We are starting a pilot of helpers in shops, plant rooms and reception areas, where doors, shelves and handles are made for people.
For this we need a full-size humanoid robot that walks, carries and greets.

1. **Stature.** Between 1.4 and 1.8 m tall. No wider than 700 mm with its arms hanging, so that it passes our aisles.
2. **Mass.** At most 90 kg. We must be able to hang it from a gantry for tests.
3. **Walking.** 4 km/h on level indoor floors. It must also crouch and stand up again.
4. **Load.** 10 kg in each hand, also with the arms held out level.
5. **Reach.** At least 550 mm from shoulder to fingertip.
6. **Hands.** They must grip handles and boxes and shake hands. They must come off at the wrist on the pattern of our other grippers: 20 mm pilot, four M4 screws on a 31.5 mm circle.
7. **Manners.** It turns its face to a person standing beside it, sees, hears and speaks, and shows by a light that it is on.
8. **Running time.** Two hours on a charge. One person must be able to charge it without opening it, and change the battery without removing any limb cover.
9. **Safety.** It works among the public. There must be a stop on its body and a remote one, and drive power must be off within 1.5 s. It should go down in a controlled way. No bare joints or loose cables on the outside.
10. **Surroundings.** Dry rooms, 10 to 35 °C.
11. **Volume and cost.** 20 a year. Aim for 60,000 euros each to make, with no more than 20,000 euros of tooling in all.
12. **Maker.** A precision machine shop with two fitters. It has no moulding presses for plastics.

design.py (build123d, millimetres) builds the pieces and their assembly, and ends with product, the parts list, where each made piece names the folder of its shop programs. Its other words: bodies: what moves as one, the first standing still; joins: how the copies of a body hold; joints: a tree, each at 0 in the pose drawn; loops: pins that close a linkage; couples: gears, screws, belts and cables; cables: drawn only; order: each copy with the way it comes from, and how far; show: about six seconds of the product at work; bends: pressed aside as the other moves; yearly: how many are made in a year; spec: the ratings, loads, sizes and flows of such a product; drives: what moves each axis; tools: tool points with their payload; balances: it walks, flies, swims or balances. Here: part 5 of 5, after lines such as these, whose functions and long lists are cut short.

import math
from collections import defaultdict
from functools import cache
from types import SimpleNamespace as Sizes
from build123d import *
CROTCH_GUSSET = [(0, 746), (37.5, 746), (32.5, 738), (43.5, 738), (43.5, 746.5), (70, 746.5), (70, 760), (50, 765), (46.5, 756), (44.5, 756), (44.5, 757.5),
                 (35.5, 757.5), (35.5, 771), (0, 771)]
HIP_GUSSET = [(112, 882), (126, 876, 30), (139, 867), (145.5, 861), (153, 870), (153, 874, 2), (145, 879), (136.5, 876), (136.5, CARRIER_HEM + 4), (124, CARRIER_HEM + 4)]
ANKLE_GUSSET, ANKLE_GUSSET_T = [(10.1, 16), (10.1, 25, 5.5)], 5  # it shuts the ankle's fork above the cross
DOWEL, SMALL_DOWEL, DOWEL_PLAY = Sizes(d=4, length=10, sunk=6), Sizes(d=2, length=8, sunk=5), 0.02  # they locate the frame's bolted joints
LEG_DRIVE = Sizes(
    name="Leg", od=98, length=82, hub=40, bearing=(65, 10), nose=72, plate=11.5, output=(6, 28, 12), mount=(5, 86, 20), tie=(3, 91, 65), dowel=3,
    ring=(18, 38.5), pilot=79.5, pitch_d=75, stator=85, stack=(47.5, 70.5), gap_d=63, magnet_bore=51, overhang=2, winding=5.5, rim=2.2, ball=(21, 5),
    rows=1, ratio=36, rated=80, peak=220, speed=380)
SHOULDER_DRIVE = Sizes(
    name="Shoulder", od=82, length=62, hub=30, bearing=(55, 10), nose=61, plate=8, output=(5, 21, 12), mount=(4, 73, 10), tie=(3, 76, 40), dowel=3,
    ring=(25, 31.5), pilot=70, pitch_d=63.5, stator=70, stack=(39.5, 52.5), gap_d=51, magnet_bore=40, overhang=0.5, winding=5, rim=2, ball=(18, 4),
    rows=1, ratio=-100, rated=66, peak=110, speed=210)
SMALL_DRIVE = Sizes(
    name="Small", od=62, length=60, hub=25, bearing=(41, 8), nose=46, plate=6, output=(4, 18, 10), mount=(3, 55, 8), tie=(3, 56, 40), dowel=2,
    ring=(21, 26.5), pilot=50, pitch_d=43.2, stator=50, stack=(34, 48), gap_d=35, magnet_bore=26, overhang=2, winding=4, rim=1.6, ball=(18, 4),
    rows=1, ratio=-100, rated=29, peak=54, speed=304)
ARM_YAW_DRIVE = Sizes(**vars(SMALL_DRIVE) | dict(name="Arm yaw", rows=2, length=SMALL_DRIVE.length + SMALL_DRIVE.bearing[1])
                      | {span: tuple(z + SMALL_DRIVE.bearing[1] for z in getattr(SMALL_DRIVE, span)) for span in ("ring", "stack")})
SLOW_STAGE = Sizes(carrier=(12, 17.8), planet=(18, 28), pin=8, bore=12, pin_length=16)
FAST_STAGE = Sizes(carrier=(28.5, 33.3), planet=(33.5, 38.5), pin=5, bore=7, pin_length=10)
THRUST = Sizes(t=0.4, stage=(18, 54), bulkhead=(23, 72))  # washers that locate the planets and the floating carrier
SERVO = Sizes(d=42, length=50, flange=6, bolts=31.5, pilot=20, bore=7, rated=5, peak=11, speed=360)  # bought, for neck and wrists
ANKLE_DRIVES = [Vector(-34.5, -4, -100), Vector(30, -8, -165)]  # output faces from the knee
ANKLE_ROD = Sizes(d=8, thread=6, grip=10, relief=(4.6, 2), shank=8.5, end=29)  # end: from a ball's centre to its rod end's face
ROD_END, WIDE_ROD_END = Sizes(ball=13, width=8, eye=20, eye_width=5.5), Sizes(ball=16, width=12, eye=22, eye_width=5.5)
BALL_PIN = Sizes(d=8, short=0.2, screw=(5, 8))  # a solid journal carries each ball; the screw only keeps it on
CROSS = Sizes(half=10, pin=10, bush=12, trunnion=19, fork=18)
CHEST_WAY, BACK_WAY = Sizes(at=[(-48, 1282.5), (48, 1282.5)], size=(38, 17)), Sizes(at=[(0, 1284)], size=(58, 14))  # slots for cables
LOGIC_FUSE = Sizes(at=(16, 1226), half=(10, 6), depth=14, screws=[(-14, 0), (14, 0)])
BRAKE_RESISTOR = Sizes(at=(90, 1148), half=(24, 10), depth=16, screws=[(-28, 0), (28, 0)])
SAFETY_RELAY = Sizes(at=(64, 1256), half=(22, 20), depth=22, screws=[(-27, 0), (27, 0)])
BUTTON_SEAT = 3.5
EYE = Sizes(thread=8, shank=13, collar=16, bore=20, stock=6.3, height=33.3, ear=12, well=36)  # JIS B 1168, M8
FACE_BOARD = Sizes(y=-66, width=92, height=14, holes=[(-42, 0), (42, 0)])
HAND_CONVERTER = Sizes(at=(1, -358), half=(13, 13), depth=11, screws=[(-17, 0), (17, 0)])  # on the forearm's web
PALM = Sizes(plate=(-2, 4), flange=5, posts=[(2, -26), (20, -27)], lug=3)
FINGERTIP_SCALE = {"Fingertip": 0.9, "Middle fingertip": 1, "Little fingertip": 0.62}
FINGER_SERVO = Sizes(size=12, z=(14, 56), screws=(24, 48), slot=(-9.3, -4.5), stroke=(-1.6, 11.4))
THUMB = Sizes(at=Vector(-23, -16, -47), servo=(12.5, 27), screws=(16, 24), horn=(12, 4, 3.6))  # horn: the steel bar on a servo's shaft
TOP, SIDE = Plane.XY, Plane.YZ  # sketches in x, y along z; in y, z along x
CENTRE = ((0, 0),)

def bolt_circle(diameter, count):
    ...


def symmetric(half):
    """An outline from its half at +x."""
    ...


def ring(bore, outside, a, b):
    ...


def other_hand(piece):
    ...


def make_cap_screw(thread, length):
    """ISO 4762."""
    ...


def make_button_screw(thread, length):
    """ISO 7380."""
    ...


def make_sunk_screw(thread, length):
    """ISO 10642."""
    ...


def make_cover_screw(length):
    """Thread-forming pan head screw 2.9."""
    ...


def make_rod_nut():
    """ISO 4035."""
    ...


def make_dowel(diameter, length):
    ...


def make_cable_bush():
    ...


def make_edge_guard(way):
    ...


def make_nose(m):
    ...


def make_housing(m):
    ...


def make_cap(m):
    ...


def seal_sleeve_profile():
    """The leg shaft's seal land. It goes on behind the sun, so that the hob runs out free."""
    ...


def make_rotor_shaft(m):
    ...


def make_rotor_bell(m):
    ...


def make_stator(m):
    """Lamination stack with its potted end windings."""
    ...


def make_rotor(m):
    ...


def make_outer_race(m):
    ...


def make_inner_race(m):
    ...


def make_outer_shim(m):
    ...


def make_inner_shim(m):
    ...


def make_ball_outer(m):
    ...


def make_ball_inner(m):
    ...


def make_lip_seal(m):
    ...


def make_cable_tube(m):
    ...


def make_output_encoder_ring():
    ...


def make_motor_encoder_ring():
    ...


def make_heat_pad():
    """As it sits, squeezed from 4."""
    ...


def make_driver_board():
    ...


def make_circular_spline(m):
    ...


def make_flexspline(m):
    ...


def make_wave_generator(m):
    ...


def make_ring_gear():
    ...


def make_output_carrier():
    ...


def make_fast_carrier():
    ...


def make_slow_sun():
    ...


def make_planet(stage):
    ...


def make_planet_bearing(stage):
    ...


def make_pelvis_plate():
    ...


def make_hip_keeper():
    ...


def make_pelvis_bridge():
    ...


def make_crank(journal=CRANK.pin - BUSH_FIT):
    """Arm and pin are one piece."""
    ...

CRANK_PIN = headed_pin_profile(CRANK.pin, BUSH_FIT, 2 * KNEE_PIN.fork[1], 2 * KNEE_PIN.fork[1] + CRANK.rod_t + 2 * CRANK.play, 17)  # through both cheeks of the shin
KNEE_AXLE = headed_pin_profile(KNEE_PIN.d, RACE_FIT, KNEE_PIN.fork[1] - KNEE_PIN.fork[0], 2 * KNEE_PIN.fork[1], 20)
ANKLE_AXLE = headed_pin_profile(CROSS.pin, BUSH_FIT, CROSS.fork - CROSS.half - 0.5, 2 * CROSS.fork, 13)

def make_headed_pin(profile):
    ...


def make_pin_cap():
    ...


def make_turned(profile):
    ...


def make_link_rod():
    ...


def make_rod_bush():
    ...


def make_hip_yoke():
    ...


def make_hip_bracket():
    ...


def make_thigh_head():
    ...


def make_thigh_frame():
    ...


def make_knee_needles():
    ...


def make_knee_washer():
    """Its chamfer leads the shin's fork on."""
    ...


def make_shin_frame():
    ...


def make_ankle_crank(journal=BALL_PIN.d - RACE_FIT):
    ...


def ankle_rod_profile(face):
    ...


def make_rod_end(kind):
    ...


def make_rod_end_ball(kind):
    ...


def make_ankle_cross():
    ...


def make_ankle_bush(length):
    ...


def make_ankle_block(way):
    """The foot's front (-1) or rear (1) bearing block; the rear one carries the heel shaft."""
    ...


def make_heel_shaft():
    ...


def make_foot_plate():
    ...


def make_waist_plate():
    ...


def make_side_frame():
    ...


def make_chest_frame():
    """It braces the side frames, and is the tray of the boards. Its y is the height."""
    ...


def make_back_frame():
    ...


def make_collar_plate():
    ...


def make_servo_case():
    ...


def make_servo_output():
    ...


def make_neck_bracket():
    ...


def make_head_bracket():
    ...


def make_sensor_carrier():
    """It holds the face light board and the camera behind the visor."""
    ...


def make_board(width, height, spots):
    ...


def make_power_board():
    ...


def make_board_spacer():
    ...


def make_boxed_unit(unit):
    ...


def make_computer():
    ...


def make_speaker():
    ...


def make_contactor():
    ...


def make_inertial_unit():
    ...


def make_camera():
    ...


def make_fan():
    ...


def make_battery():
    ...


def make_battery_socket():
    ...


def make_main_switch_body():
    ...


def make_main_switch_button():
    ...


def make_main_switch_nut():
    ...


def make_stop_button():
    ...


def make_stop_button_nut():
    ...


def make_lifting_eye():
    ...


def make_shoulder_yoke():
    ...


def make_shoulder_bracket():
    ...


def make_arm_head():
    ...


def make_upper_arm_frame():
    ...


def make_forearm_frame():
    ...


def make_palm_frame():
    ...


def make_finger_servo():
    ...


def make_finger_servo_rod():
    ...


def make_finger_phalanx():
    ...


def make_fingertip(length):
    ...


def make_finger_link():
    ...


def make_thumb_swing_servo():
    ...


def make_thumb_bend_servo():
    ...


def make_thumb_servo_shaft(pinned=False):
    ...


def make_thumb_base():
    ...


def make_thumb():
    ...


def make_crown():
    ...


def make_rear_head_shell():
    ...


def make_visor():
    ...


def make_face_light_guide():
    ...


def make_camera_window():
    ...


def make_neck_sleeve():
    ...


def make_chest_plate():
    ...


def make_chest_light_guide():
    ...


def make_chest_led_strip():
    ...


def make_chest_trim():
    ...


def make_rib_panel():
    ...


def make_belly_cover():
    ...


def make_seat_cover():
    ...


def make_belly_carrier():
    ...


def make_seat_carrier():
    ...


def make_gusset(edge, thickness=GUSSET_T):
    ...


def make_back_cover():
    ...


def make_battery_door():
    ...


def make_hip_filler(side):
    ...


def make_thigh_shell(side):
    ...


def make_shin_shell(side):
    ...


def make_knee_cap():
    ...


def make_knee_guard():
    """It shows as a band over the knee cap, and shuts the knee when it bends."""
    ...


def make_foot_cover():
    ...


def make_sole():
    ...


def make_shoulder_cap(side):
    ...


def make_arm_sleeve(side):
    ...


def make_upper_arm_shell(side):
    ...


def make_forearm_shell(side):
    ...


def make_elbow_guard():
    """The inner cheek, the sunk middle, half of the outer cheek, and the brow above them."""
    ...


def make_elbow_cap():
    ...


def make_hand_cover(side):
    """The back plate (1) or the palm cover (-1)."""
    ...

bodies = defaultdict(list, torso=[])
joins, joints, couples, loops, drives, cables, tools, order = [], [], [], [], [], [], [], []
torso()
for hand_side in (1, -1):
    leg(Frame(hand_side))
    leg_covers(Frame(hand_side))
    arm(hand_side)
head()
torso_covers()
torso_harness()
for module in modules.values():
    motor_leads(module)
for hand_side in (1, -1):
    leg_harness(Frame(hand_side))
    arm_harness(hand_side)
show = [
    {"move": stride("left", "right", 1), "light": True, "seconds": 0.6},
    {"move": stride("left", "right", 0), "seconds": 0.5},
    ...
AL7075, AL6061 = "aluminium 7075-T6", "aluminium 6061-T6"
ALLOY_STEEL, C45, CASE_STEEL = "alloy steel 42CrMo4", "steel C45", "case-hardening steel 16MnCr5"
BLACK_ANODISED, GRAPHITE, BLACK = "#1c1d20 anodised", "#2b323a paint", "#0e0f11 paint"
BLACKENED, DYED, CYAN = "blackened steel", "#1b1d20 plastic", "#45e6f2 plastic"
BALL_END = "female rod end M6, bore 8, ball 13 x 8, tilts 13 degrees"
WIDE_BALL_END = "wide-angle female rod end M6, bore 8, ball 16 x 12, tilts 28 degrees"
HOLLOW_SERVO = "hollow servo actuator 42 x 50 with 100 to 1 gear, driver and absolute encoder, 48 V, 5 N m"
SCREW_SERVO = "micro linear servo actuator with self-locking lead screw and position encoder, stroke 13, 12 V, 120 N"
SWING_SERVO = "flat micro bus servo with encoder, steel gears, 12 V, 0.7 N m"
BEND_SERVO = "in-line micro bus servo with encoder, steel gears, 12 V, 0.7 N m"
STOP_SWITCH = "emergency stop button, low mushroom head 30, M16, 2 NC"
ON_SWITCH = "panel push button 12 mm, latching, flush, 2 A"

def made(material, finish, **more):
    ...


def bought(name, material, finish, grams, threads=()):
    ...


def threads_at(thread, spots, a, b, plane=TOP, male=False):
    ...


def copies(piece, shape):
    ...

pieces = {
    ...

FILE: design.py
    "Ankle crank": made(ALLOY_STEEL, BLACKENED),
    "Ankle cross": made(ALLOY_STEEL, BLACKENED),
    "Heel block": made(C45, BLACKENED),
    "Instep block": made(C45, BLACKENED),
    "Crank pin": made(ALLOY_STEEL, BLACKENED),
    "Pin cap": made(C45, BLACKENED),
    "Knee pin": made(CASE_STEEL, BLACKENED),
    "Ankle pin": made(ALLOY_STEEL, BLACKENED),
    "Heel shaft": made(ALLOY_STEEL, BLACKENED),
    "Upper ankle rod": made(ALLOY_STEEL, BLACKENED),
    "Lower ankle rod": made(ALLOY_STEEL, BLACKENED),
    "Crown": made("PA12", GRAPHITE),
    "Rear head shell": made("PA12", GRAPHITE),
    "Chest plate": made("PA12", GRAPHITE),
    "Rib panel": made("PA12", GRAPHITE),
    "Back cover": made("PA12", GRAPHITE),
    "Battery door": made("PA12", GRAPHITE),
    "Knee guard": made("PA12", GRAPHITE),
    "Belly cover": made("rubber CR", "#2b323a plastic"),
    "Belly carrier": made("PA12", "black plastic"),
    "Seat cover": made("rubber CR", "#2b323a plastic"),
    "Seat carrier": made("PA12", "black plastic"),
    "Crotch gusset": made("foam", "black rubber"),
    "Ankle gusset": made("foam", "black rubber"),
    "Hip gusset": made("foam", "black rubber"),
    "Neck sleeve": made("PA12", BLACK),
    "Sensor carrier": made("PA12", "black plastic"),
    "Visor": made("resin", "#05080a gloss plastic"),
    "Face light guide": made("resin", CYAN),
    "Chest light guide": made("resin", CYAN),
    "Camera window": made("resin", "#0b2a33 gloss plastic"),
    "Chest trim": made("PA12", "#b49a5c paint"),
    "Left hip filler front": made("PA12", BLACK),
    "Right hip filler front": made("PA12", BLACK),
    "Left hip filler rear": made("PA12", BLACK),
    "Right hip filler rear": made("PA12", BLACK),
    "Left thigh shell front": made("PA12", GRAPHITE),
    "Right thigh shell front": made("PA12", GRAPHITE),
    "Left thigh shell rear": made("PA12", GRAPHITE),
    "Right thigh shell rear": made("PA12", GRAPHITE),
    "Left shin shell front": made("PA12", GRAPHITE),
    "Right shin shell front": made("PA12", GRAPHITE),
    "Left shin shell rear": made("PA12", GRAPHITE),
    "Right shin shell rear": made("PA12", GRAPHITE),
    "Left shoulder cap front": made("PA12", GRAPHITE),
    "Right shoulder cap front": made("PA12", GRAPHITE),
    "Left shoulder cap rear": made("PA12", GRAPHITE),
    "Right shoulder cap rear": made("PA12", GRAPHITE),
    "Left arm sleeve front": made("PA12", GRAPHITE),
    "Right arm sleeve front": made("PA12", GRAPHITE),
    "Left arm sleeve rear": made("PA12", GRAPHITE),
    "Right arm sleeve rear": made("PA12", GRAPHITE),
    "Left upper arm shell front": made("PA12", GRAPHITE),
    "Right upper arm shell front": made("PA12", GRAPHITE),
    "Left upper arm shell rear": made("PA12", GRAPHITE),
    "Right upper arm shell rear": made("PA12", GRAPHITE),
    "Left forearm shell front": made("PA12", GRAPHITE),
    "Right forearm shell front": made("PA12", GRAPHITE),
    "Left forearm shell rear": made("PA12", GRAPHITE),
    "Right forearm shell rear": made("PA12", GRAPHITE),
    "Left knee cap": made("PA12", GRAPHITE),
    "Right knee cap": made("PA12", GRAPHITE),
    "Left foot cover": made("PA12", GRAPHITE),
    "Right foot cover": made("PA12", GRAPHITE),
    "Left elbow guard": made("PA12", GRAPHITE),
    "Right elbow guard": made("PA12", GRAPHITE),
    "Left elbow cap": made("PA12", GRAPHITE),
    "Right elbow cap": made("PA12", GRAPHITE),
    "Left thumb": made("PA12", DYED),
    "Right thumb": made("PA12", DYED),
    "Left thumb base": made(AL7075, BLACK_ANODISED),
    "Right thumb base": made(AL7075, BLACK_ANODISED),
    "Left hand back plate": made("PA12", GRAPHITE),
    "Right hand back plate": made("PA12", GRAPHITE),
    "Left palm cover": made("PA12", DYED),
    "Right palm cover": made("PA12", DYED),
    "Left sole": made("rubber NR", "black rubber"),
    "Right sole": made("rubber NR", "black rubber"),
    "Finger phalanx": made("PA12", DYED),
    "Fingertip": made("PA12", DYED),
    "Middle fingertip": made("PA12", DYED),
    "Little fingertip": made("PA12", DYED),
    "Finger link": made("stainless steel 304", "steel"),
    "Power board": made("FR4", "green"),
    "Face light board": made("FR4", "green"),
    "Rod bush": bought("PTFE lined steel bush 12 x 14 x 8", "steel", "bronze", 2.5),
    "Cable bush": bought("flanged nylon cable bush 6 x 7 x 6", "PA6", "black plastic", 0.1),
    "Chest edge guard": bought("self-adhesive grommet strip 8 x 0.8, 95 long", "rubber EPDM", "black rubber", 0.7),
    "Back edge guard": bought("self-adhesive grommet strip 8 x 0.8, 130 long", "rubber EPDM", "black rubber", 1),
    "Heat pad": bought("self-adhesive thermal gap pad 8 x 4 x 4, 6 W/mK", "silicone rubber", "grey rubber", 0.4),
    "Knee needle bearing": bought("needle bearing 15 x 21 x 16, full complement", "bearing steel", "steel", 15),
    "Knee thrust washer": bought("thrust washer 15 x 28 x 1.5, PTFE lined", "steel", "bronze", 5),
    "Ankle roll bush": bought("PTFE lined steel bush 10 x 12 x 8", "steel", "bronze", 2),
    "Ankle pitch bush": bought("PTFE lined steel bush 10 x 12 x 20", "steel", "bronze", 5),
    "Rod end": bought(BALL_END, "alloy steel", "blackened steel", 12, threads_at(ANKLE_ROD.thread, CENTRE, ANKLE_ROD.end, ANKLE_ROD.end - ANKLE_ROD.grip - 1)),
    "Rod end ball": bought(BALL_END, "bearing steel", "chrome", 4),
    "Wide rod end": bought(WIDE_BALL_END, "alloy steel", "blackened steel", 12, threads_at(ANKLE_ROD.thread, CENTRE, ANKLE_ROD.end, ANKLE_ROD.end - ANKLE_ROD.grip - 1)),
    "Wide rod end ball": bought(WIDE_BALL_END, "bearing steel", "chrome", 11),
    "Hollow servo case": bought(HOLLOW_SERVO, "aluminium and steel", BLACK_ANODISED, 240, threads_at(4, bolt_circle(SERVO.bolts, 4), 0, 7)),
    "Hollow servo output": bought(HOLLOW_SERVO, "steel", "steel", 70, threads_at(4, bolt_circle(SERVO.bolts, 4), SERVO.length, SERVO.length - SERVO.flange)),
    "Finger servo case": bought(SCREW_SERVO, "aluminium and steel", "grey steel", 18, threads_at(2, [(0, z) for z in FINGER_SERVO.screws], 0, -3, SIDE)),
    "Finger servo rod": bought(SCREW_SERVO, "steel", "steel", 3),
    "Thumb swing servo case": bought(SWING_SERVO, "aluminium and steel", "grey steel", 13, threads_at(2, [(0, z) for z in THUMB.screws], PALM.plate[0] - THUMB.at.X, PALM.plate[0] - THUMB.at.X - 3, SIDE)),
    "Thumb swing servo shaft": bought(SWING_SERVO, "steel", "steel", 1.5),
    "Thumb bend servo case": bought(BEND_SERVO, "aluminium and steel", "grey steel", 10),
    "Thumb bend servo shaft": bought(BEND_SERVO, "steel", "steel", 1.5, threads_at(2, CENTRE, -4, 0)),
    "Inertial unit": bought("inertial measurement unit, 6 axes, CAN, 12 V", "aluminium", "red anodised aluminium", 20),
    "Board spacer": bought("nylon spacer 3.2 x 6 x 6", "PA6", "white plastic", 0.15),
    "Computer": bought("eight-core computer module with AI unit, radio, 5 CAN ports and heat sink, 12 V 40 W", "aluminium", BLACK_ANODISED, 380),
    "Speaker": bought("boxed loudspeaker 40 x 40, 4 ohm 5 W", "ABS", "black plastic", 45),
    "Fan": bought("ball bearing fan 40 x 10, 12 V 1 W", "PBT-GF30", "black plastic", 14),
    "Contactor": bought("DC contactor 100 A with precharge, 12 V coil", "PA6-GF30", "black plastic", 190),
    "Safety relay": bought("two-channel safety relay with radio stop receiver, monitored reset and 1 s off-delay, 12 V", "PC-ABS V0", "yellow plastic", 55),
    "Brake resistor": bought("aluminium-housed wirewound resistor 4.7 ohm, 50 W, 700 J pulse", "aluminium", "gold anodised aluminium", 32),
    "Logic fuse": bought("screw-down holder with mini blade fuse 5 A, 58 V", "PA6-GF30 V0", "black plastic", 6),
    "Hand converter": bought("potted DC converter, 36 to 75 V in, 12 V 5 A out", "aluminium", BLACK_ANODISED, 22),
    "Camera": bought("camera module with depth sensor and four microphones, USB, 5 V", "ABS", "black plastic", 12),
    "Battery": bought("lithium-ion battery pack 13S4P, 46.8 V 20 Ah, 936 Wh, with protection board, thermistor, 80 A fuse and charge inlet", "lithium cells in an aluminium case", "dark grey paint", 5200),
    "Battery socket": bought("floating blind-mate battery socket, 2 x 100 A and 4 signal contacts", "PBT-GF30", "black plastic", 30),
    "Main switch body": bought(ON_SWITCH, "stainless steel 304", "stainless steel", 5, [{"male": True, "d": 12, "pitch": 0.75, "from": [0, 0, 0], "to": [0, 0, -12]}]),
    "Main switch button": bought(ON_SWITCH, "stainless steel 304", "stainless steel", 0.8),
    "Main switch nut": bought(ON_SWITCH, "nickel brass", "nickel", 1.1, [{"male": False, "d": 12, "pitch": 0.75, "from": [0, 0, -2], "to": [0, 0, -5]}]),
    "Stop button": bought(STOP_SWITCH, "PA6", "red plastic", 16, [{"male": True, "d": 16, "pitch": 1, "from": [0, 0, -30], "to": [0, 0, 0]}]),
    "Stop button nut": bought(STOP_SWITCH, "PA6", "grey plastic", 1.5, [{"male": False, "d": 16, "pitch": 1, "from": [0, 0, -BUTTON_SEAT - 4], "to": [0, 0, -BUTTON_SEAT]}]),
    "Lifting eye": bought("lifting eye bolt M8, JIS B 1168, 80 kg", "steel", "blackened steel", 30, threads_at(EYE.thread, CENTRE, 0, -EYE.shank, male=True)),
    "Chest LED strip": bought("flexible LED strip 8 wide, cyan, 12 V 1.5 W", "polyimide", "white plastic", 3),
    "Button screw M5x8": {"bought": "ISO7380 M5x8", "finish": BLACKENED},
    "Rod lock nut": {"bought": "ISO4035 M6", "finish": BLACKENED},
    "Cover screw 9.5": {"bought": "TAPPING 2.9x9.5", "finish": BLACKENED},
    "Cover screw 16": {"bought": "TAPPING 2.9x16", "finish": BLACKENED},
    "Cover screw 19": {"bought": "TAPPING 2.9x19", "finish": BLACKENED},
    "Cover screw 22": {"bought": "TAPPING 2.9x22", "finish": BLACKENED},
    "Dowel 2x6": {"bought": "ISO2338 2x6", "finish": BLACKENED},
    "Dowel 2x8": {"bought": "ISO2338 2x8", "finish": BLACKENED},
    "Dowel 2x14": {"bought": "ISO2338 2x14", "finish": BLACKENED},
    "Dowel 2x32": {"bought": "ISO2338 2x32", "finish": BLACKENED},
    "Dowel 3x6": {"bought": "ISO2338 3x6", "finish": BLACKENED},
    "Dowel 4x10": {"bought": "ISO2338 4x10", "finish": BLACKENED},
    "Dowel 4x80": {"bought": "ISO2338 4x80", "finish": BLACKENED},
    "Screw M2x6": {"bought": "ISO4762 M2x6", "finish": BLACKENED},
    "Screw M2x8": {"bought": "ISO4762 M2x8", "finish": BLACKENED},
    "Screw M3x8": {"bought": "ISO4762 M3x8", "finish": BLACKENED},
    "Screw M3x10": {"bought": "ISO4762 M3x10", "finish": BLACKENED},
    "Screw M3x14": {"bought": "ISO4762 M3x14", "finish": BLACKENED},
    "Screw M3x40": {"bought": "ISO4762 M3x40", "finish": BLACKENED},
    "Screw M3x65": {"bought": "ISO4762 M3x65", "finish": BLACKENED},
    "Screw M4x10": {"bought": "ISO4762 M4x10", "finish": BLACKENED},
    "Screw M4x14": {"bought": "ISO4762 M4x14", "finish": BLACKENED},
    "Screw M4x16": {"bought": "ISO4762 M4x16", "finish": BLACKENED},
    "Screw M5x12": {"bought": "ISO4762 M5x12", "finish": BLACKENED},
    "Screw M5x20": {"bought": "ISO4762 M5x20", "finish": BLACKENED},
    "Screw M6x12": {"bought": "ISO4762 M6x12", "finish": BLACKENED},
    "Screw M6x16": {"bought": "ISO4762 M6x16", "finish": BLACKENED},
    "Screw M6x20": {"bought": "ISO4762 M6x20", "finish": BLACKENED},
    "Sunk screw M3x8": {"bought": "ISO10642 M3x8", "finish": BLACKENED},
}
for piece_name, entry in pieces.items():
    if "bought" not in entry:
        entry["folder"] = piece_name.lower().replace(" ", "_")

if __name__ == "__main__":
    assembly = Compound(children=[
        *copies("Leg nose", make_nose(LEG_DRIVE)),  # Leg nose
        *copies("Leg motor housing", make_housing(LEG_DRIVE)),  # Leg motor housing
        *copies("Leg cap", make_cap(LEG_DRIVE)),  # Leg cap
        *copies("Leg rotor shaft", make_rotor_shaft(LEG_DRIVE)),  # Leg rotor shaft
        *copies("Leg rotor bell", make_rotor_bell(LEG_DRIVE)),  # Leg rotor bell
        *copies("Leg cable tube", make_cable_tube(LEG_DRIVE)),  # Leg cable tube
        *copies("Leg stator", make_stator(LEG_DRIVE)),  # Leg stator
        *copies("Leg rotor", make_rotor(LEG_DRIVE)),  # Leg rotor
        *copies("Leg output bearing outer ring", make_outer_race(LEG_DRIVE)),  # Leg output bearing outer ring
        *copies("Leg output bearing inner ring", make_inner_race(LEG_DRIVE)),  # Leg output bearing inner ring
        *copies("Shoulder nose", make_nose(SHOULDER_DRIVE)),  # Shoulder nose
        *copies("Shoulder motor housing", make_housing(SHOULDER_DRIVE)),  # Shoulder motor housing
        *copies("Shoulder cap", make_cap(SHOULDER_DRIVE)),  # Shoulder cap
        *copies("Shoulder rotor shaft", make_rotor_shaft(SHOULDER_DRIVE)),  # Shoulder rotor shaft
        *copies("Shoulder rotor bell", make_rotor_bell(SHOULDER_DRIVE)),  # Shoulder rotor bell
        *copies("Shoulder cable tube", make_cable_tube(SHOULDER_DRIVE)),  # Shoulder cable tube
        *copies("Shoulder stator", make_stator(SHOULDER_DRIVE)),  # Shoulder stator
        *copies("Shoulder rotor", make_rotor(SHOULDER_DRIVE)),  # Shoulder rotor
        *copies("Shoulder output bearing outer ring", make_outer_race(SHOULDER_DRIVE)),  # Shoulder output bearing outer ring
        *copies("Shoulder output bearing inner ring", make_inner_race(SHOULDER_DRIVE)),  # Shoulder output bearing inner ring
        *copies("Shoulder circular spline", make_circular_spline(SHOULDER_DRIVE)),  # Shoulder circular spline
        *copies("Shoulder flexspline", make_flexspline(SHOULDER_DRIVE)),  # Shoulder flexspline
        *copies("Shoulder wave generator", make_wave_generator(SHOULDER_DRIVE)),  # Shoulder wave generator
        *copies("Small nose", make_nose(SMALL_DRIVE)),  # Small nose
        *copies("Small motor housing", make_housing(SMALL_DRIVE)),  # Small motor housing
        *copies("Small cap", make_cap(SMALL_DRIVE)),  # Small cap
        *copies("Small rotor shaft", make_rotor_shaft(SMALL_DRIVE)),  # Small rotor shaft
        *copies("Small rotor bell", make_rotor_bell(SMALL_DRIVE)),  # Small rotor bell
        *copies("Small cable tube", make_cable_tube(SMALL_DRIVE)),  # Small cable tube
        *copies("Small stator", make_stator(SMALL_DRIVE)),  # Small stator
        *copies("Small rotor", make_rotor(SMALL_DRIVE)),  # Small rotor
        *copies("Small output bearing outer ring", make_outer_race(SMALL_DRIVE)),  # Small output bearing outer ring
        *copies("Small output bearing inner ring", make_inner_race(SMALL_DRIVE)),  # Small output bearing inner ring
        *copies("Small circular spline", make_circular_spline(SMALL_DRIVE)),  # Small circular spline
        *copies("Small flexspline", make_flexspline(SMALL_DRIVE)),  # Small flexspline
        *copies("Small wave generator", make_wave_generator(SMALL_DRIVE)),  # Small wave generator
        *copies("Arm yaw nose", make_nose(ARM_YAW_DRIVE)),  # Arm yaw nose
        *copies("Arm yaw cable tube", make_cable_tube(ARM_YAW_DRIVE)),  # Arm yaw cable tube
        *copies("Arm yaw flexspline", make_flexspline(ARM_YAW_DRIVE)),  # Arm yaw flexspline
        *copies("Leg outer shim", make_outer_shim(LEG_DRIVE)),  # Leg outer shim
        *copies("Leg inner shim", make_inner_shim(LEG_DRIVE)),  # Leg inner shim
        *copies("Shoulder outer shim", make_outer_shim(SHOULDER_DRIVE)),  # Shoulder outer shim
        *copies("Shoulder inner shim", make_inner_shim(SHOULDER_DRIVE)),  # Shoulder inner shim
        *copies("Small outer shim", make_outer_shim(SMALL_DRIVE)),  # Small outer shim
        *copies("Small inner shim", make_inner_shim(SMALL_DRIVE)),  # Small inner shim
        *copies("Large rotor bearing outer ring", make_ball_outer(LEG_DRIVE)),  # Large rotor bearing outer ring
        *copies("Large rotor bearing inner ring", make_ball_inner(LEG_DRIVE)),  # Large rotor bearing inner ring
        *copies("Large lip seal", make_lip_seal(LEG_DRIVE)),  # Large lip seal
        *copies("Small rotor bearing outer ring", make_ball_outer(SMALL_DRIVE)),  # Small rotor bearing outer ring
        *copies("Small rotor bearing inner ring", make_ball_inner(SMALL_DRIVE)),  # Small rotor bearing inner ring
        *copies("Small lip seal", make_lip_seal(SMALL_DRIVE)),  # Small lip seal
        *copies("Motor encoder ring", make_motor_encoder_ring()),  # Motor encoder ring
        *copies("Output encoder ring", make_output_encoder_ring()),  # Output encoder ring
        *copies("Driver board", make_driver_board()),  # Driver board
        *copies("Ring gear", make_ring_gear()),  # Ring gear
        *copies("Output carrier", make_output_carrier()),  # Output carrier
        *copies("Fast carrier", make_fast_carrier()),  # Fast carrier
        *copies("Seal sleeve", make_turned(seal_sleeve_profile())),  # Seal sleeve
        *copies("Carrier thrust washer", ring(*THRUST.stage, 0, THRUST.t)),  # Carrier thrust washer
        *copies("Bulkhead thrust washer", ring(*THRUST.bulkhead, 0, THRUST.t)),  # Bulkhead thrust washer
        *copies("Slow sun", make_slow_sun()),  # Slow sun

        *copies("Slow planet pin", make_dowel(SLOW_STAGE.pin, SLOW_STAGE.pin_length)),  # Slow planet pin
        *copies("Slow planet", make_planet(SLOW_STAGE)),  # Slow planet
        *copies("Slow planet bearing", make_planet_bearing(SLOW_STAGE)),  # Slow planet bearing
        *copies("Fast planet pin", make_dowel(FAST_STAGE.pin, FAST_STAGE.pin_length)),  # Fast planet pin
        *copies("Fast planet", make_planet(FAST_STAGE)),  # Fast planet
        *copies("Fast planet bearing", make_planet_bearing(FAST_STAGE)),  # Fast planet bearing
        *copies("Thigh frame", make_thigh_frame()),  # Thigh frame
        *copies("Neck bracket", make_neck_bracket()),  # Neck bracket
        *copies("Head bracket", make_head_bracket()),  # Head bracket
        *copies("Arm head", make_arm_head()),  # Arm head
        *copies("Chest frame", make_chest_frame()),  # Chest frame
        *copies("Pelvis plate", make_pelvis_plate()),  # Pelvis plate
        *copies("Pelvis bridge", make_pelvis_bridge()),  # Pelvis bridge
        *copies("Hip keeper", make_hip_keeper()),  # Hip keeper
        *copies("Waist plate", make_waist_plate()),  # Waist plate
        *copies("Side frame", make_side_frame()),  # Side frame
        *copies("Back frame", make_back_frame()),  # Back frame
        *copies("Collar plate", make_collar_plate()),  # Collar plate
        *copies("Hip bracket", make_hip_bracket()),  # Hip bracket
        *copies("Thigh head", make_thigh_head()),  # Thigh head
        *copies("Shoulder yoke", make_shoulder_yoke()),  # Shoulder yoke
        *copies("Shoulder bracket", make_shoulder_bracket()),  # Shoulder bracket
        *copies("Left hip yoke", make_hip_yoke()),  # Left hip yoke
        *copies("Right hip yoke", other_hand(make_hip_yoke())),  # Right hip yoke
        *copies("Left shin frame", make_shin_frame()),  # Left shin frame
        *copies("Right shin frame", other_hand(make_shin_frame())),  # Right shin frame
        *copies("Left foot plate", make_foot_plate()),  # Left foot plate
        *copies("Right foot plate", other_hand(make_foot_plate())),  # Right foot plate
        *copies("Left upper arm frame", make_upper_arm_frame()),  # Left upper arm frame
        *copies("Right upper arm frame", other_hand(make_upper_arm_frame())),  # Right upper arm frame
        *copies("Left forearm frame", make_forearm_frame()),  # Left forearm frame
        *copies("Right forearm frame", other_hand(make_forearm_frame())),  # Right forearm frame
        *copies("Left palm frame", make_palm_frame()),  # Left palm frame
        *copies("Right palm frame", other_hand(make_palm_frame())),  # Right palm frame
        *copies("Crank", make_crank()),  # Crank
        *copies("Link rod", make_link_rod()),  # Link rod
        *copies("Ankle crank", make_ankle_crank()),  # Ankle crank
        *copies("Ankle cross", make_ankle_cross()),  # Ankle cross
        *copies("Heel block", make_ankle_block(1)),  # Heel block
        *copies("Instep block", make_ankle_block(-1)),  # Instep block
        *copies("Crank pin", make_headed_pin(CRANK_PIN)),  # Crank pin
        *copies("Pin cap", make_pin_cap()),  # Pin cap
        *copies("Knee pin", make_headed_pin(KNEE_AXLE)),  # Knee pin
        *copies("Ankle pin", make_headed_pin(ANKLE_AXLE)),  # Ankle pin
        *copies("Heel shaft", make_heel_shaft()),  # Heel shaft
        *copies("Upper ankle rod", make_turned(ankle_rod_profile(ANKLE_DRIVES[0]))),  # Upper ankle rod
        *copies("Lower ankle rod", make_turned(ankle_rod_profile(ANKLE_DRIVES[1]))),  # Lower ankle rod
        *copies("Crown", make_crown()),  # Crown
        *copies("Rear head shell", make_rear_head_shell()),  # Rear head shell
        *copies("Chest plate", make_chest_plate()),  # Chest plate
        *copies("Rib panel", make_rib_panel()),  # Rib panel
        *copies("Back cover", make_back_cover()),  # Back cover
        *copies("Battery door", make_battery_door()),  # Battery door
        *copies("Knee guard", make_knee_guard()),  # Knee guard
        *copies("Belly cover", make_belly_cover()),  # Belly cover
        *copies("Belly carrier", make_belly_carrier()),  # Belly carrier
        *copies("Seat cover", make_seat_cover()),  # Seat cover
        *copies("Seat carrier", make_seat_carrier()),  # Seat carrier
        *copies("Crotch gusset", make_gusset(symmetric(CROTCH_GUSSET))),  # Crotch gusset
        *copies("Ankle gusset", make_gusset(symmetric(ANKLE_GUSSET), ANKLE_GUSSET_T)),  # Ankle gusset
        *copies("Hip gusset", make_gusset(HIP_GUSSET)),  # Hip gusset
        *copies("Neck sleeve", make_neck_sleeve()),  # Neck sleeve
        *copies("Sensor carrier", make_sensor_carrier()),  # Sensor carrier
        *copies("Visor", make_visor()),  # Visor
        *copies("Face light guide", make_face_light_guide()),  # Face light guide
        *copies("Chest light guide", make_chest_light_guide()),  # Chest light guide
        *copies("Camera window", make_camera_window()),  # Camera window
        *copies("Chest trim", make_chest_trim()),  # Chest trim
        *copies("Left hip filler front", make_hip_filler(-1)),  # Left hip filler front
        *copies("Right hip filler front", other_hand(make_hip_filler(-1))),  # Right hip filler front
        *copies("Left hip filler rear", make_hip_filler(1)),  # Left hip filler rear
        *copies("Right hip filler rear", other_hand(make_hip_filler(1))),  # Right hip filler rear
        *copies("Left thigh shell front", make_thigh_shell(-1)),  # Left thigh shell front
        *copies("Right thigh shell front", other_hand(make_thigh_shell(-1))),  # Right thigh shell front
        *copies("Left thigh shell rear", make_thigh_shell(1)),  # Left thigh shell rear
        *copies("Right thigh shell rear", other_hand(make_thigh_shell(1))),  # Right thigh shell rear
        *copies("Left shin shell front", make_shin_shell(-1)),  # Left shin shell front
        *copies("Right shin shell front", other_hand(make_shin_shell(-1))),  # Right shin shell front
        *copies("Left shin shell rear", make_shin_shell(1)),  # Left shin shell rear
        *copies("Right shin shell rear", other_hand(make_shin_shell(1))),  # Right shin shell rear
        *copies("Left shoulder cap front", make_shoulder_cap(-1)),  # Left shoulder cap front
        *copies("Right shoulder cap front", other_hand(make_shoulder_cap(-1))),  # Right shoulder cap front
        *copies("Left shoulder cap rear", make_shoulder_cap(1)),  # Left shoulder cap rear
        *copies("Right shoulder cap rear", other_hand(make_shoulder_cap(1))),  # Right shoulder cap rear
        *copies("Left arm sleeve front", make_arm_sleeve(-1)),  # Left arm sleeve front
        *copies("Right arm sleeve front", other_hand(make_arm_sleeve(-1))),  # Right arm sleeve front
        *copies("Left arm sleeve rear", make_arm_sleeve(1)),  # Left arm sleeve rear
        *copies("Right arm sleeve rear", other_hand(make_arm_sleeve(1))),  # Right arm sleeve rear
        *copies("Left upper arm shell front", make_upper_arm_shell(-1)),  # Left upper arm shell front
        *copies("Right upper arm shell front", other_hand(make_upper_arm_shell(-1))),  # Right upper arm shell front
        *copies("Left upper arm shell rear", make_upper_arm_shell(1)),  # Left upper arm shell rear
        *copies("Right upper arm shell rear", other_hand(make_upper_arm_shell(1))),  # Right upper arm shell rear
        *copies("Left forearm shell front", make_forearm_shell(-1)),  # Left forearm shell front
        *copies("Right forearm shell front", other_hand(make_forearm_shell(-1))),  # Right forearm shell front
        *copies("Left forearm shell rear", make_forearm_shell(1)),  # Left forearm shell rear
        *copies("Right forearm shell rear", other_hand(make_forearm_shell(1))),  # Right forearm shell rear
        *copies("Left knee cap", make_knee_cap()),  # Left knee cap
        *copies("Right knee cap", other_hand(make_knee_cap())),  # Right knee cap
        *copies("Left foot cover", make_foot_cover()),  # Left foot cover
        *copies("Right foot cover", other_hand(make_foot_cover())),  # Right foot cover
        *copies("Left elbow guard", make_elbow_guard()),  # Left elbow guard
        *copies("Right elbow guard", other_hand(make_elbow_guard())),  # Right elbow guard
        *copies("Left elbow cap", make_elbow_cap()),  # Left elbow cap
        *copies("Right elbow cap", other_hand(make_elbow_cap())),  # Right elbow cap
        *copies("Left thumb", make_thumb()),  # Left thumb
        *copies("Right thumb", other_hand(make_thumb())),  # Right thumb
        *copies("Left thumb base", make_thumb_base()),  # Left thumb base
        *copies("Right thumb base", other_hand(make_thumb_base())),  # Right thumb base
        *copies("Left hand back plate", make_hand_cover(1)),  # Left hand back plate
        *copies("Right hand back plate", other_hand(make_hand_cover(1))),  # Right hand back plate
        *copies("Left palm cover", make_hand_cover(-1)),  # Left palm cover
        *copies("Right palm cover", other_hand(make_hand_cover(-1))),  # Right palm cover
        *copies("Left sole", make_sole()),  # Left sole
        *copies("Right sole", other_hand(make_sole())),  # Right sole
        *copies("Finger phalanx", make_finger_phalanx()),  # Finger phalanx
        *copies("Fingertip", make_fingertip(FINGERTIP_SCALE["Fingertip"])),  # Fingertip
        *copies("Middle fingertip", make_fingertip(FINGERTIP_SCALE["Middle fingertip"])),  # Middle fingertip
        *copies("Little fingertip", make_fingertip(FINGERTIP_SCALE["Little fingertip"])),  # Little fingertip
        *copies("Finger link", make_finger_link()),  # Finger link
        *copies("Power board", make_power_board()),  # Power board
        *copies("Face light board", make_board(FACE_BOARD.width, FACE_BOARD.height, FACE_BOARD.holes)),  # Face light board
        *copies("Rod bush", make_rod_bush()),  # Rod bush
        *copies("Cable bush", make_cable_bush()),  # Cable bush
        *copies("Chest edge guard", make_edge_guard(CHEST_WAY)),  # Chest edge guard
        *copies("Back edge guard", make_edge_guard(BACK_WAY)),  # Back edge guard
        *copies("Heat pad", make_heat_pad()),  # Heat pad
        *copies("Knee needle bearing", make_knee_needles()),  # Knee needle bearing
        *copies("Knee thrust washer", make_knee_washer()),  # Knee thrust washer
        *copies("Ankle roll bush", make_ankle_bush(8)),  # Ankle roll bush
        *copies("Ankle pitch bush", make_ankle_bush(2 * CROSS.half)),  # Ankle pitch bush
        *copies("Rod end", make_rod_end(ROD_END)),  # Rod end
        *copies("Rod end ball", make_rod_end_ball(ROD_END)),  # Rod end ball
        *copies("Wide rod end", make_rod_end(WIDE_ROD_END)),  # Wide rod end
        *copies("Wide rod end ball", make_rod_end_ball(WIDE_ROD_END)),  # Wide rod end ball
        *copies("Hollow servo case", make_servo_case()),  # Hollow servo case
        *copies("Hollow servo output", make_servo_output()),  # Hollow servo output
        *copies("Finger servo case", make_finger_servo()),  # Finger servo case
        *copies("Finger servo rod", make_finger_servo_rod()),  # Finger servo rod
        *copies("Thumb swing servo case", make_thumb_swing_servo()),  # Thumb swing servo case
        *copies("Thumb swing servo shaft", make_thumb_servo_shaft(pinned=True)),  # Thumb swing servo shaft
        *copies("Thumb bend servo case", make_thumb_bend_servo()),  # Thumb bend servo case
        *copies("Thumb bend servo shaft", make_thumb_servo_shaft()),  # Thumb bend servo shaft
        *copies("Inertial unit", make_inertial_unit()),  # Inertial unit
        *copies("Board spacer", make_board_spacer()),  # Board spacer
        *copies("Computer", make_computer()),  # Computer
        *copies("Speaker", make_speaker()),  # Speaker
        *copies("Fan", make_fan()),  # Fan
        *copies("Contactor", make_contactor()),  # Contactor
        *copies("Safety relay", make_boxed_unit(SAFETY_RELAY)),  # Safety relay
        *copies("Brake resistor", make_boxed_unit(BRAKE_RESISTOR)),  # Brake resistor
        *copies("Logic fuse", make_boxed_unit(LOGIC_FUSE)),  # Logic fuse
        *copies("Hand converter", make_boxed_unit(HAND_CONVERTER)),  # Hand converter
        *copies("Camera", make_camera()),  # Camera
        *copies("Battery", make_battery()),  # Battery
        *copies("Battery socket", make_battery_socket()),  # Battery socket
        *copies("Main switch body", make_main_switch_body()),  # Main switch body
        *copies("Main switch button", make_main_switch_button()),  # Main switch button
        *copies("Main switch nut", make_main_switch_nut()),  # Main switch nut
        *copies("Stop button", make_stop_button()),  # Stop button
        *copies("Stop button nut", make_stop_button_nut()),  # Stop button nut
        *copies("Lifting eye", make_lifting_eye()),  # Lifting eye
        *copies("Chest LED strip", make_chest_led_strip()),  # Chest LED strip
        *copies("Button screw M5x8", make_button_screw(*BALL_PIN.screw)),  # Button screw M5x8
        *copies("Rod lock nut", make_rod_nut()),  # Rod lock nut
        *copies("Cover screw 9.5", make_cover_screw(9.5)),  # Cover screw 9.5
        *copies("Cover screw 16", make_cover_screw(16)),  # Cover screw 16
        *copies("Cover screw 19", make_cover_screw(19)),  # Cover screw 19
        *copies("Cover screw 22", make_cover_screw(22)),  # Cover screw 22
        *copies("Dowel 2x6", make_dowel(2, 6)),  # Dowel 2x6
        *copies("Dowel 2x8", make_dowel(2, 8)),  # Dowel 2x8
        *copies("Dowel 2x14", make_dowel(2, 14)),  # Dowel 2x14
        *copies("Dowel 2x32", make_dowel(2, 32)),  # Dowel 2x32
        *copies("Dowel 3x6", make_dowel(3, 6)),  # Dowel 3x6
        *copies("Dowel 4x10", make_dowel(DOWEL.d, DOWEL.length)),  # Dowel 4x10
        *copies("Dowel 4x80", make_dowel(4, 80)),  # Dowel 4x80
        *copies("Screw M2x6", make_cap_screw(2, 6)),  # Screw M2x6
        *copies("Screw M2x8", make_cap_screw(2, 8)),  # Screw M2x8
        *copies("Screw M3x8", make_cap_screw(3, 8)),  # Screw M3x8
        *copies("Screw M3x10", make_cap_screw(3, 10)),  # Screw M3x10
        *copies("Screw M3x14", make_cap_screw(3, 14)),  # Screw M3x14
        *copies("Screw M3x40", make_cap_screw(3, 40)),  # Screw M3x40
        *copies("Screw M3x65", make_cap_screw(3, 65)),  # Screw M3x65
        *copies("Screw M4x10", make_cap_screw(4, 10)),  # Screw M4x10
        *copies("Screw M4x14", make_cap_screw(4, 14)),  # Screw M4x14
        *copies("Screw M4x16", make_cap_screw(4, 16)),  # Screw M4x16
        *copies("Screw M5x12", make_cap_screw(5, 12)),  # Screw M5x12
        *copies("Screw M5x20", make_cap_screw(5, 20)),  # Screw M5x20
        *copies("Screw M6x12", make_cap_screw(6, 12)),  # Screw M6x12
        *copies("Screw M6x16", make_cap_screw(6, 16)),  # Screw M6x16
        *copies("Screw M6x20", make_cap_screw(6, 20)),  # Screw M6x20
        *copies("Sunk screw M3x8", make_sunk_screw(3, 8)),  # Sunk screw M3x8
    ])

product = {
    "name": "Full-size humanoid robot",
    "yearly": 20,
    "pieces": pieces,
    "bodies": bodies,
    "joins": joins,
    "joints": joints,
    "loops": loops,
    "couples": couples,
    "drives": drives,
    "tools": tools,
    "balances": True,
    # The thighs press the foam gussets aside as they do these two skins
    "bends": [[skin, f"{hand} thigh shell {half}-1"] for skin in ("Belly cover-1", "Seat cover-1") for hand in ("Left", "Right") for half in ("front", "rear")],
    # Rails
    #   46.8 V, 80 A at most: Battery (its own fuse and charge inlet) > Battery socket > Contactor > Power board > a blade fuse for each leg (30 A), each arm (15 A)
    #   and the neck (5 A). The controller holds each limb's peak under its fuse, and a leg's mean to 12 A.
    #   From 56 V a chopper, fed by this rail itself, switches the Brake resistor on (670 W).
    #   12 V for the hands, 2 x 5 A: a Hand converter in each forearm, on the arm's 46.8 V. Four fingers (0.8 A each) and two thumb servos (0.4 A each) take 4 A.
    #   12 V for logic, 2 x 5 A: converters on the Power board, fed ahead of the Contactor through the Logic fuse at the Battery socket. One feeds the Computer (3.5 A),
    #   the Safety relay (0.1 A) and the Contactor's coil (0.3 A). The other feeds, through resettable fuses, the drivers' standby lines (20 x 0.08 A), the Fans
    #   (0.1 A each), the Inertial unit and the Face light board (0.1 A each). The Main switch starts them; switched off, the Computer holds them until the robot has crouched.
    #   3.3 V, 0.1 A: regulator on each Driver board; the standby line feeds nothing else there. 5 V, 0.5 A: the Computer's USB port.
    # Each limb has one harness of five loose thin-wall cores (46.8 V, 0 V, standby, CAN pair) in a braid, from socket to socket. It lies flat along the frames, and is a round
    # bundle where it runs through a joint; there its crimped contacts are threaded one by one and then latched into their keyed plug. The currents are the windings' peaks.
    #   Leg (2.5 mm2): hip pitch > hip roll > hip yaw > knee (33 A each) > upper ankle > lower ankle (10 A each).
    #   Arm (1.5 mm2): shoulder pitch > shoulder roll (13 A each) > arm yaw > elbow (10 A each) > (0.5 mm2) Hand converter > wrist servo (2 A) and six hand servos.
    #   Neck (0.5 mm2): neck yaw servo > neck pitch servo (2 A each) > Face light board.
    # Each module's Driver board feeds its motor and reads its thermistor and two encoders. There are no brakes: the robot is started and stopped crouching, or hung by its eyes.
    # Both contacts of the Stop button, and the radio stop, trip the Safety relay. It tells the Computer to crouch and opens the Contactor 1 s later, which takes the power
    # off every drive and gate driver. It stays open until it is reset from the radio; the Computer can open it too. Camera, Speaker and Chest LED strip hang on the Computer.
    # Each harness is tied to its frame at each plug and on both sides of each joint; ties, plugs and thermistor leads are not drawn
    "cables": cables,
    "order": order,
    "show": show,
    "spec": {"size": [588, None, 1600], "grams": 80000, "volts": 46.8, "watts": 420, "run_hours": 2},
}
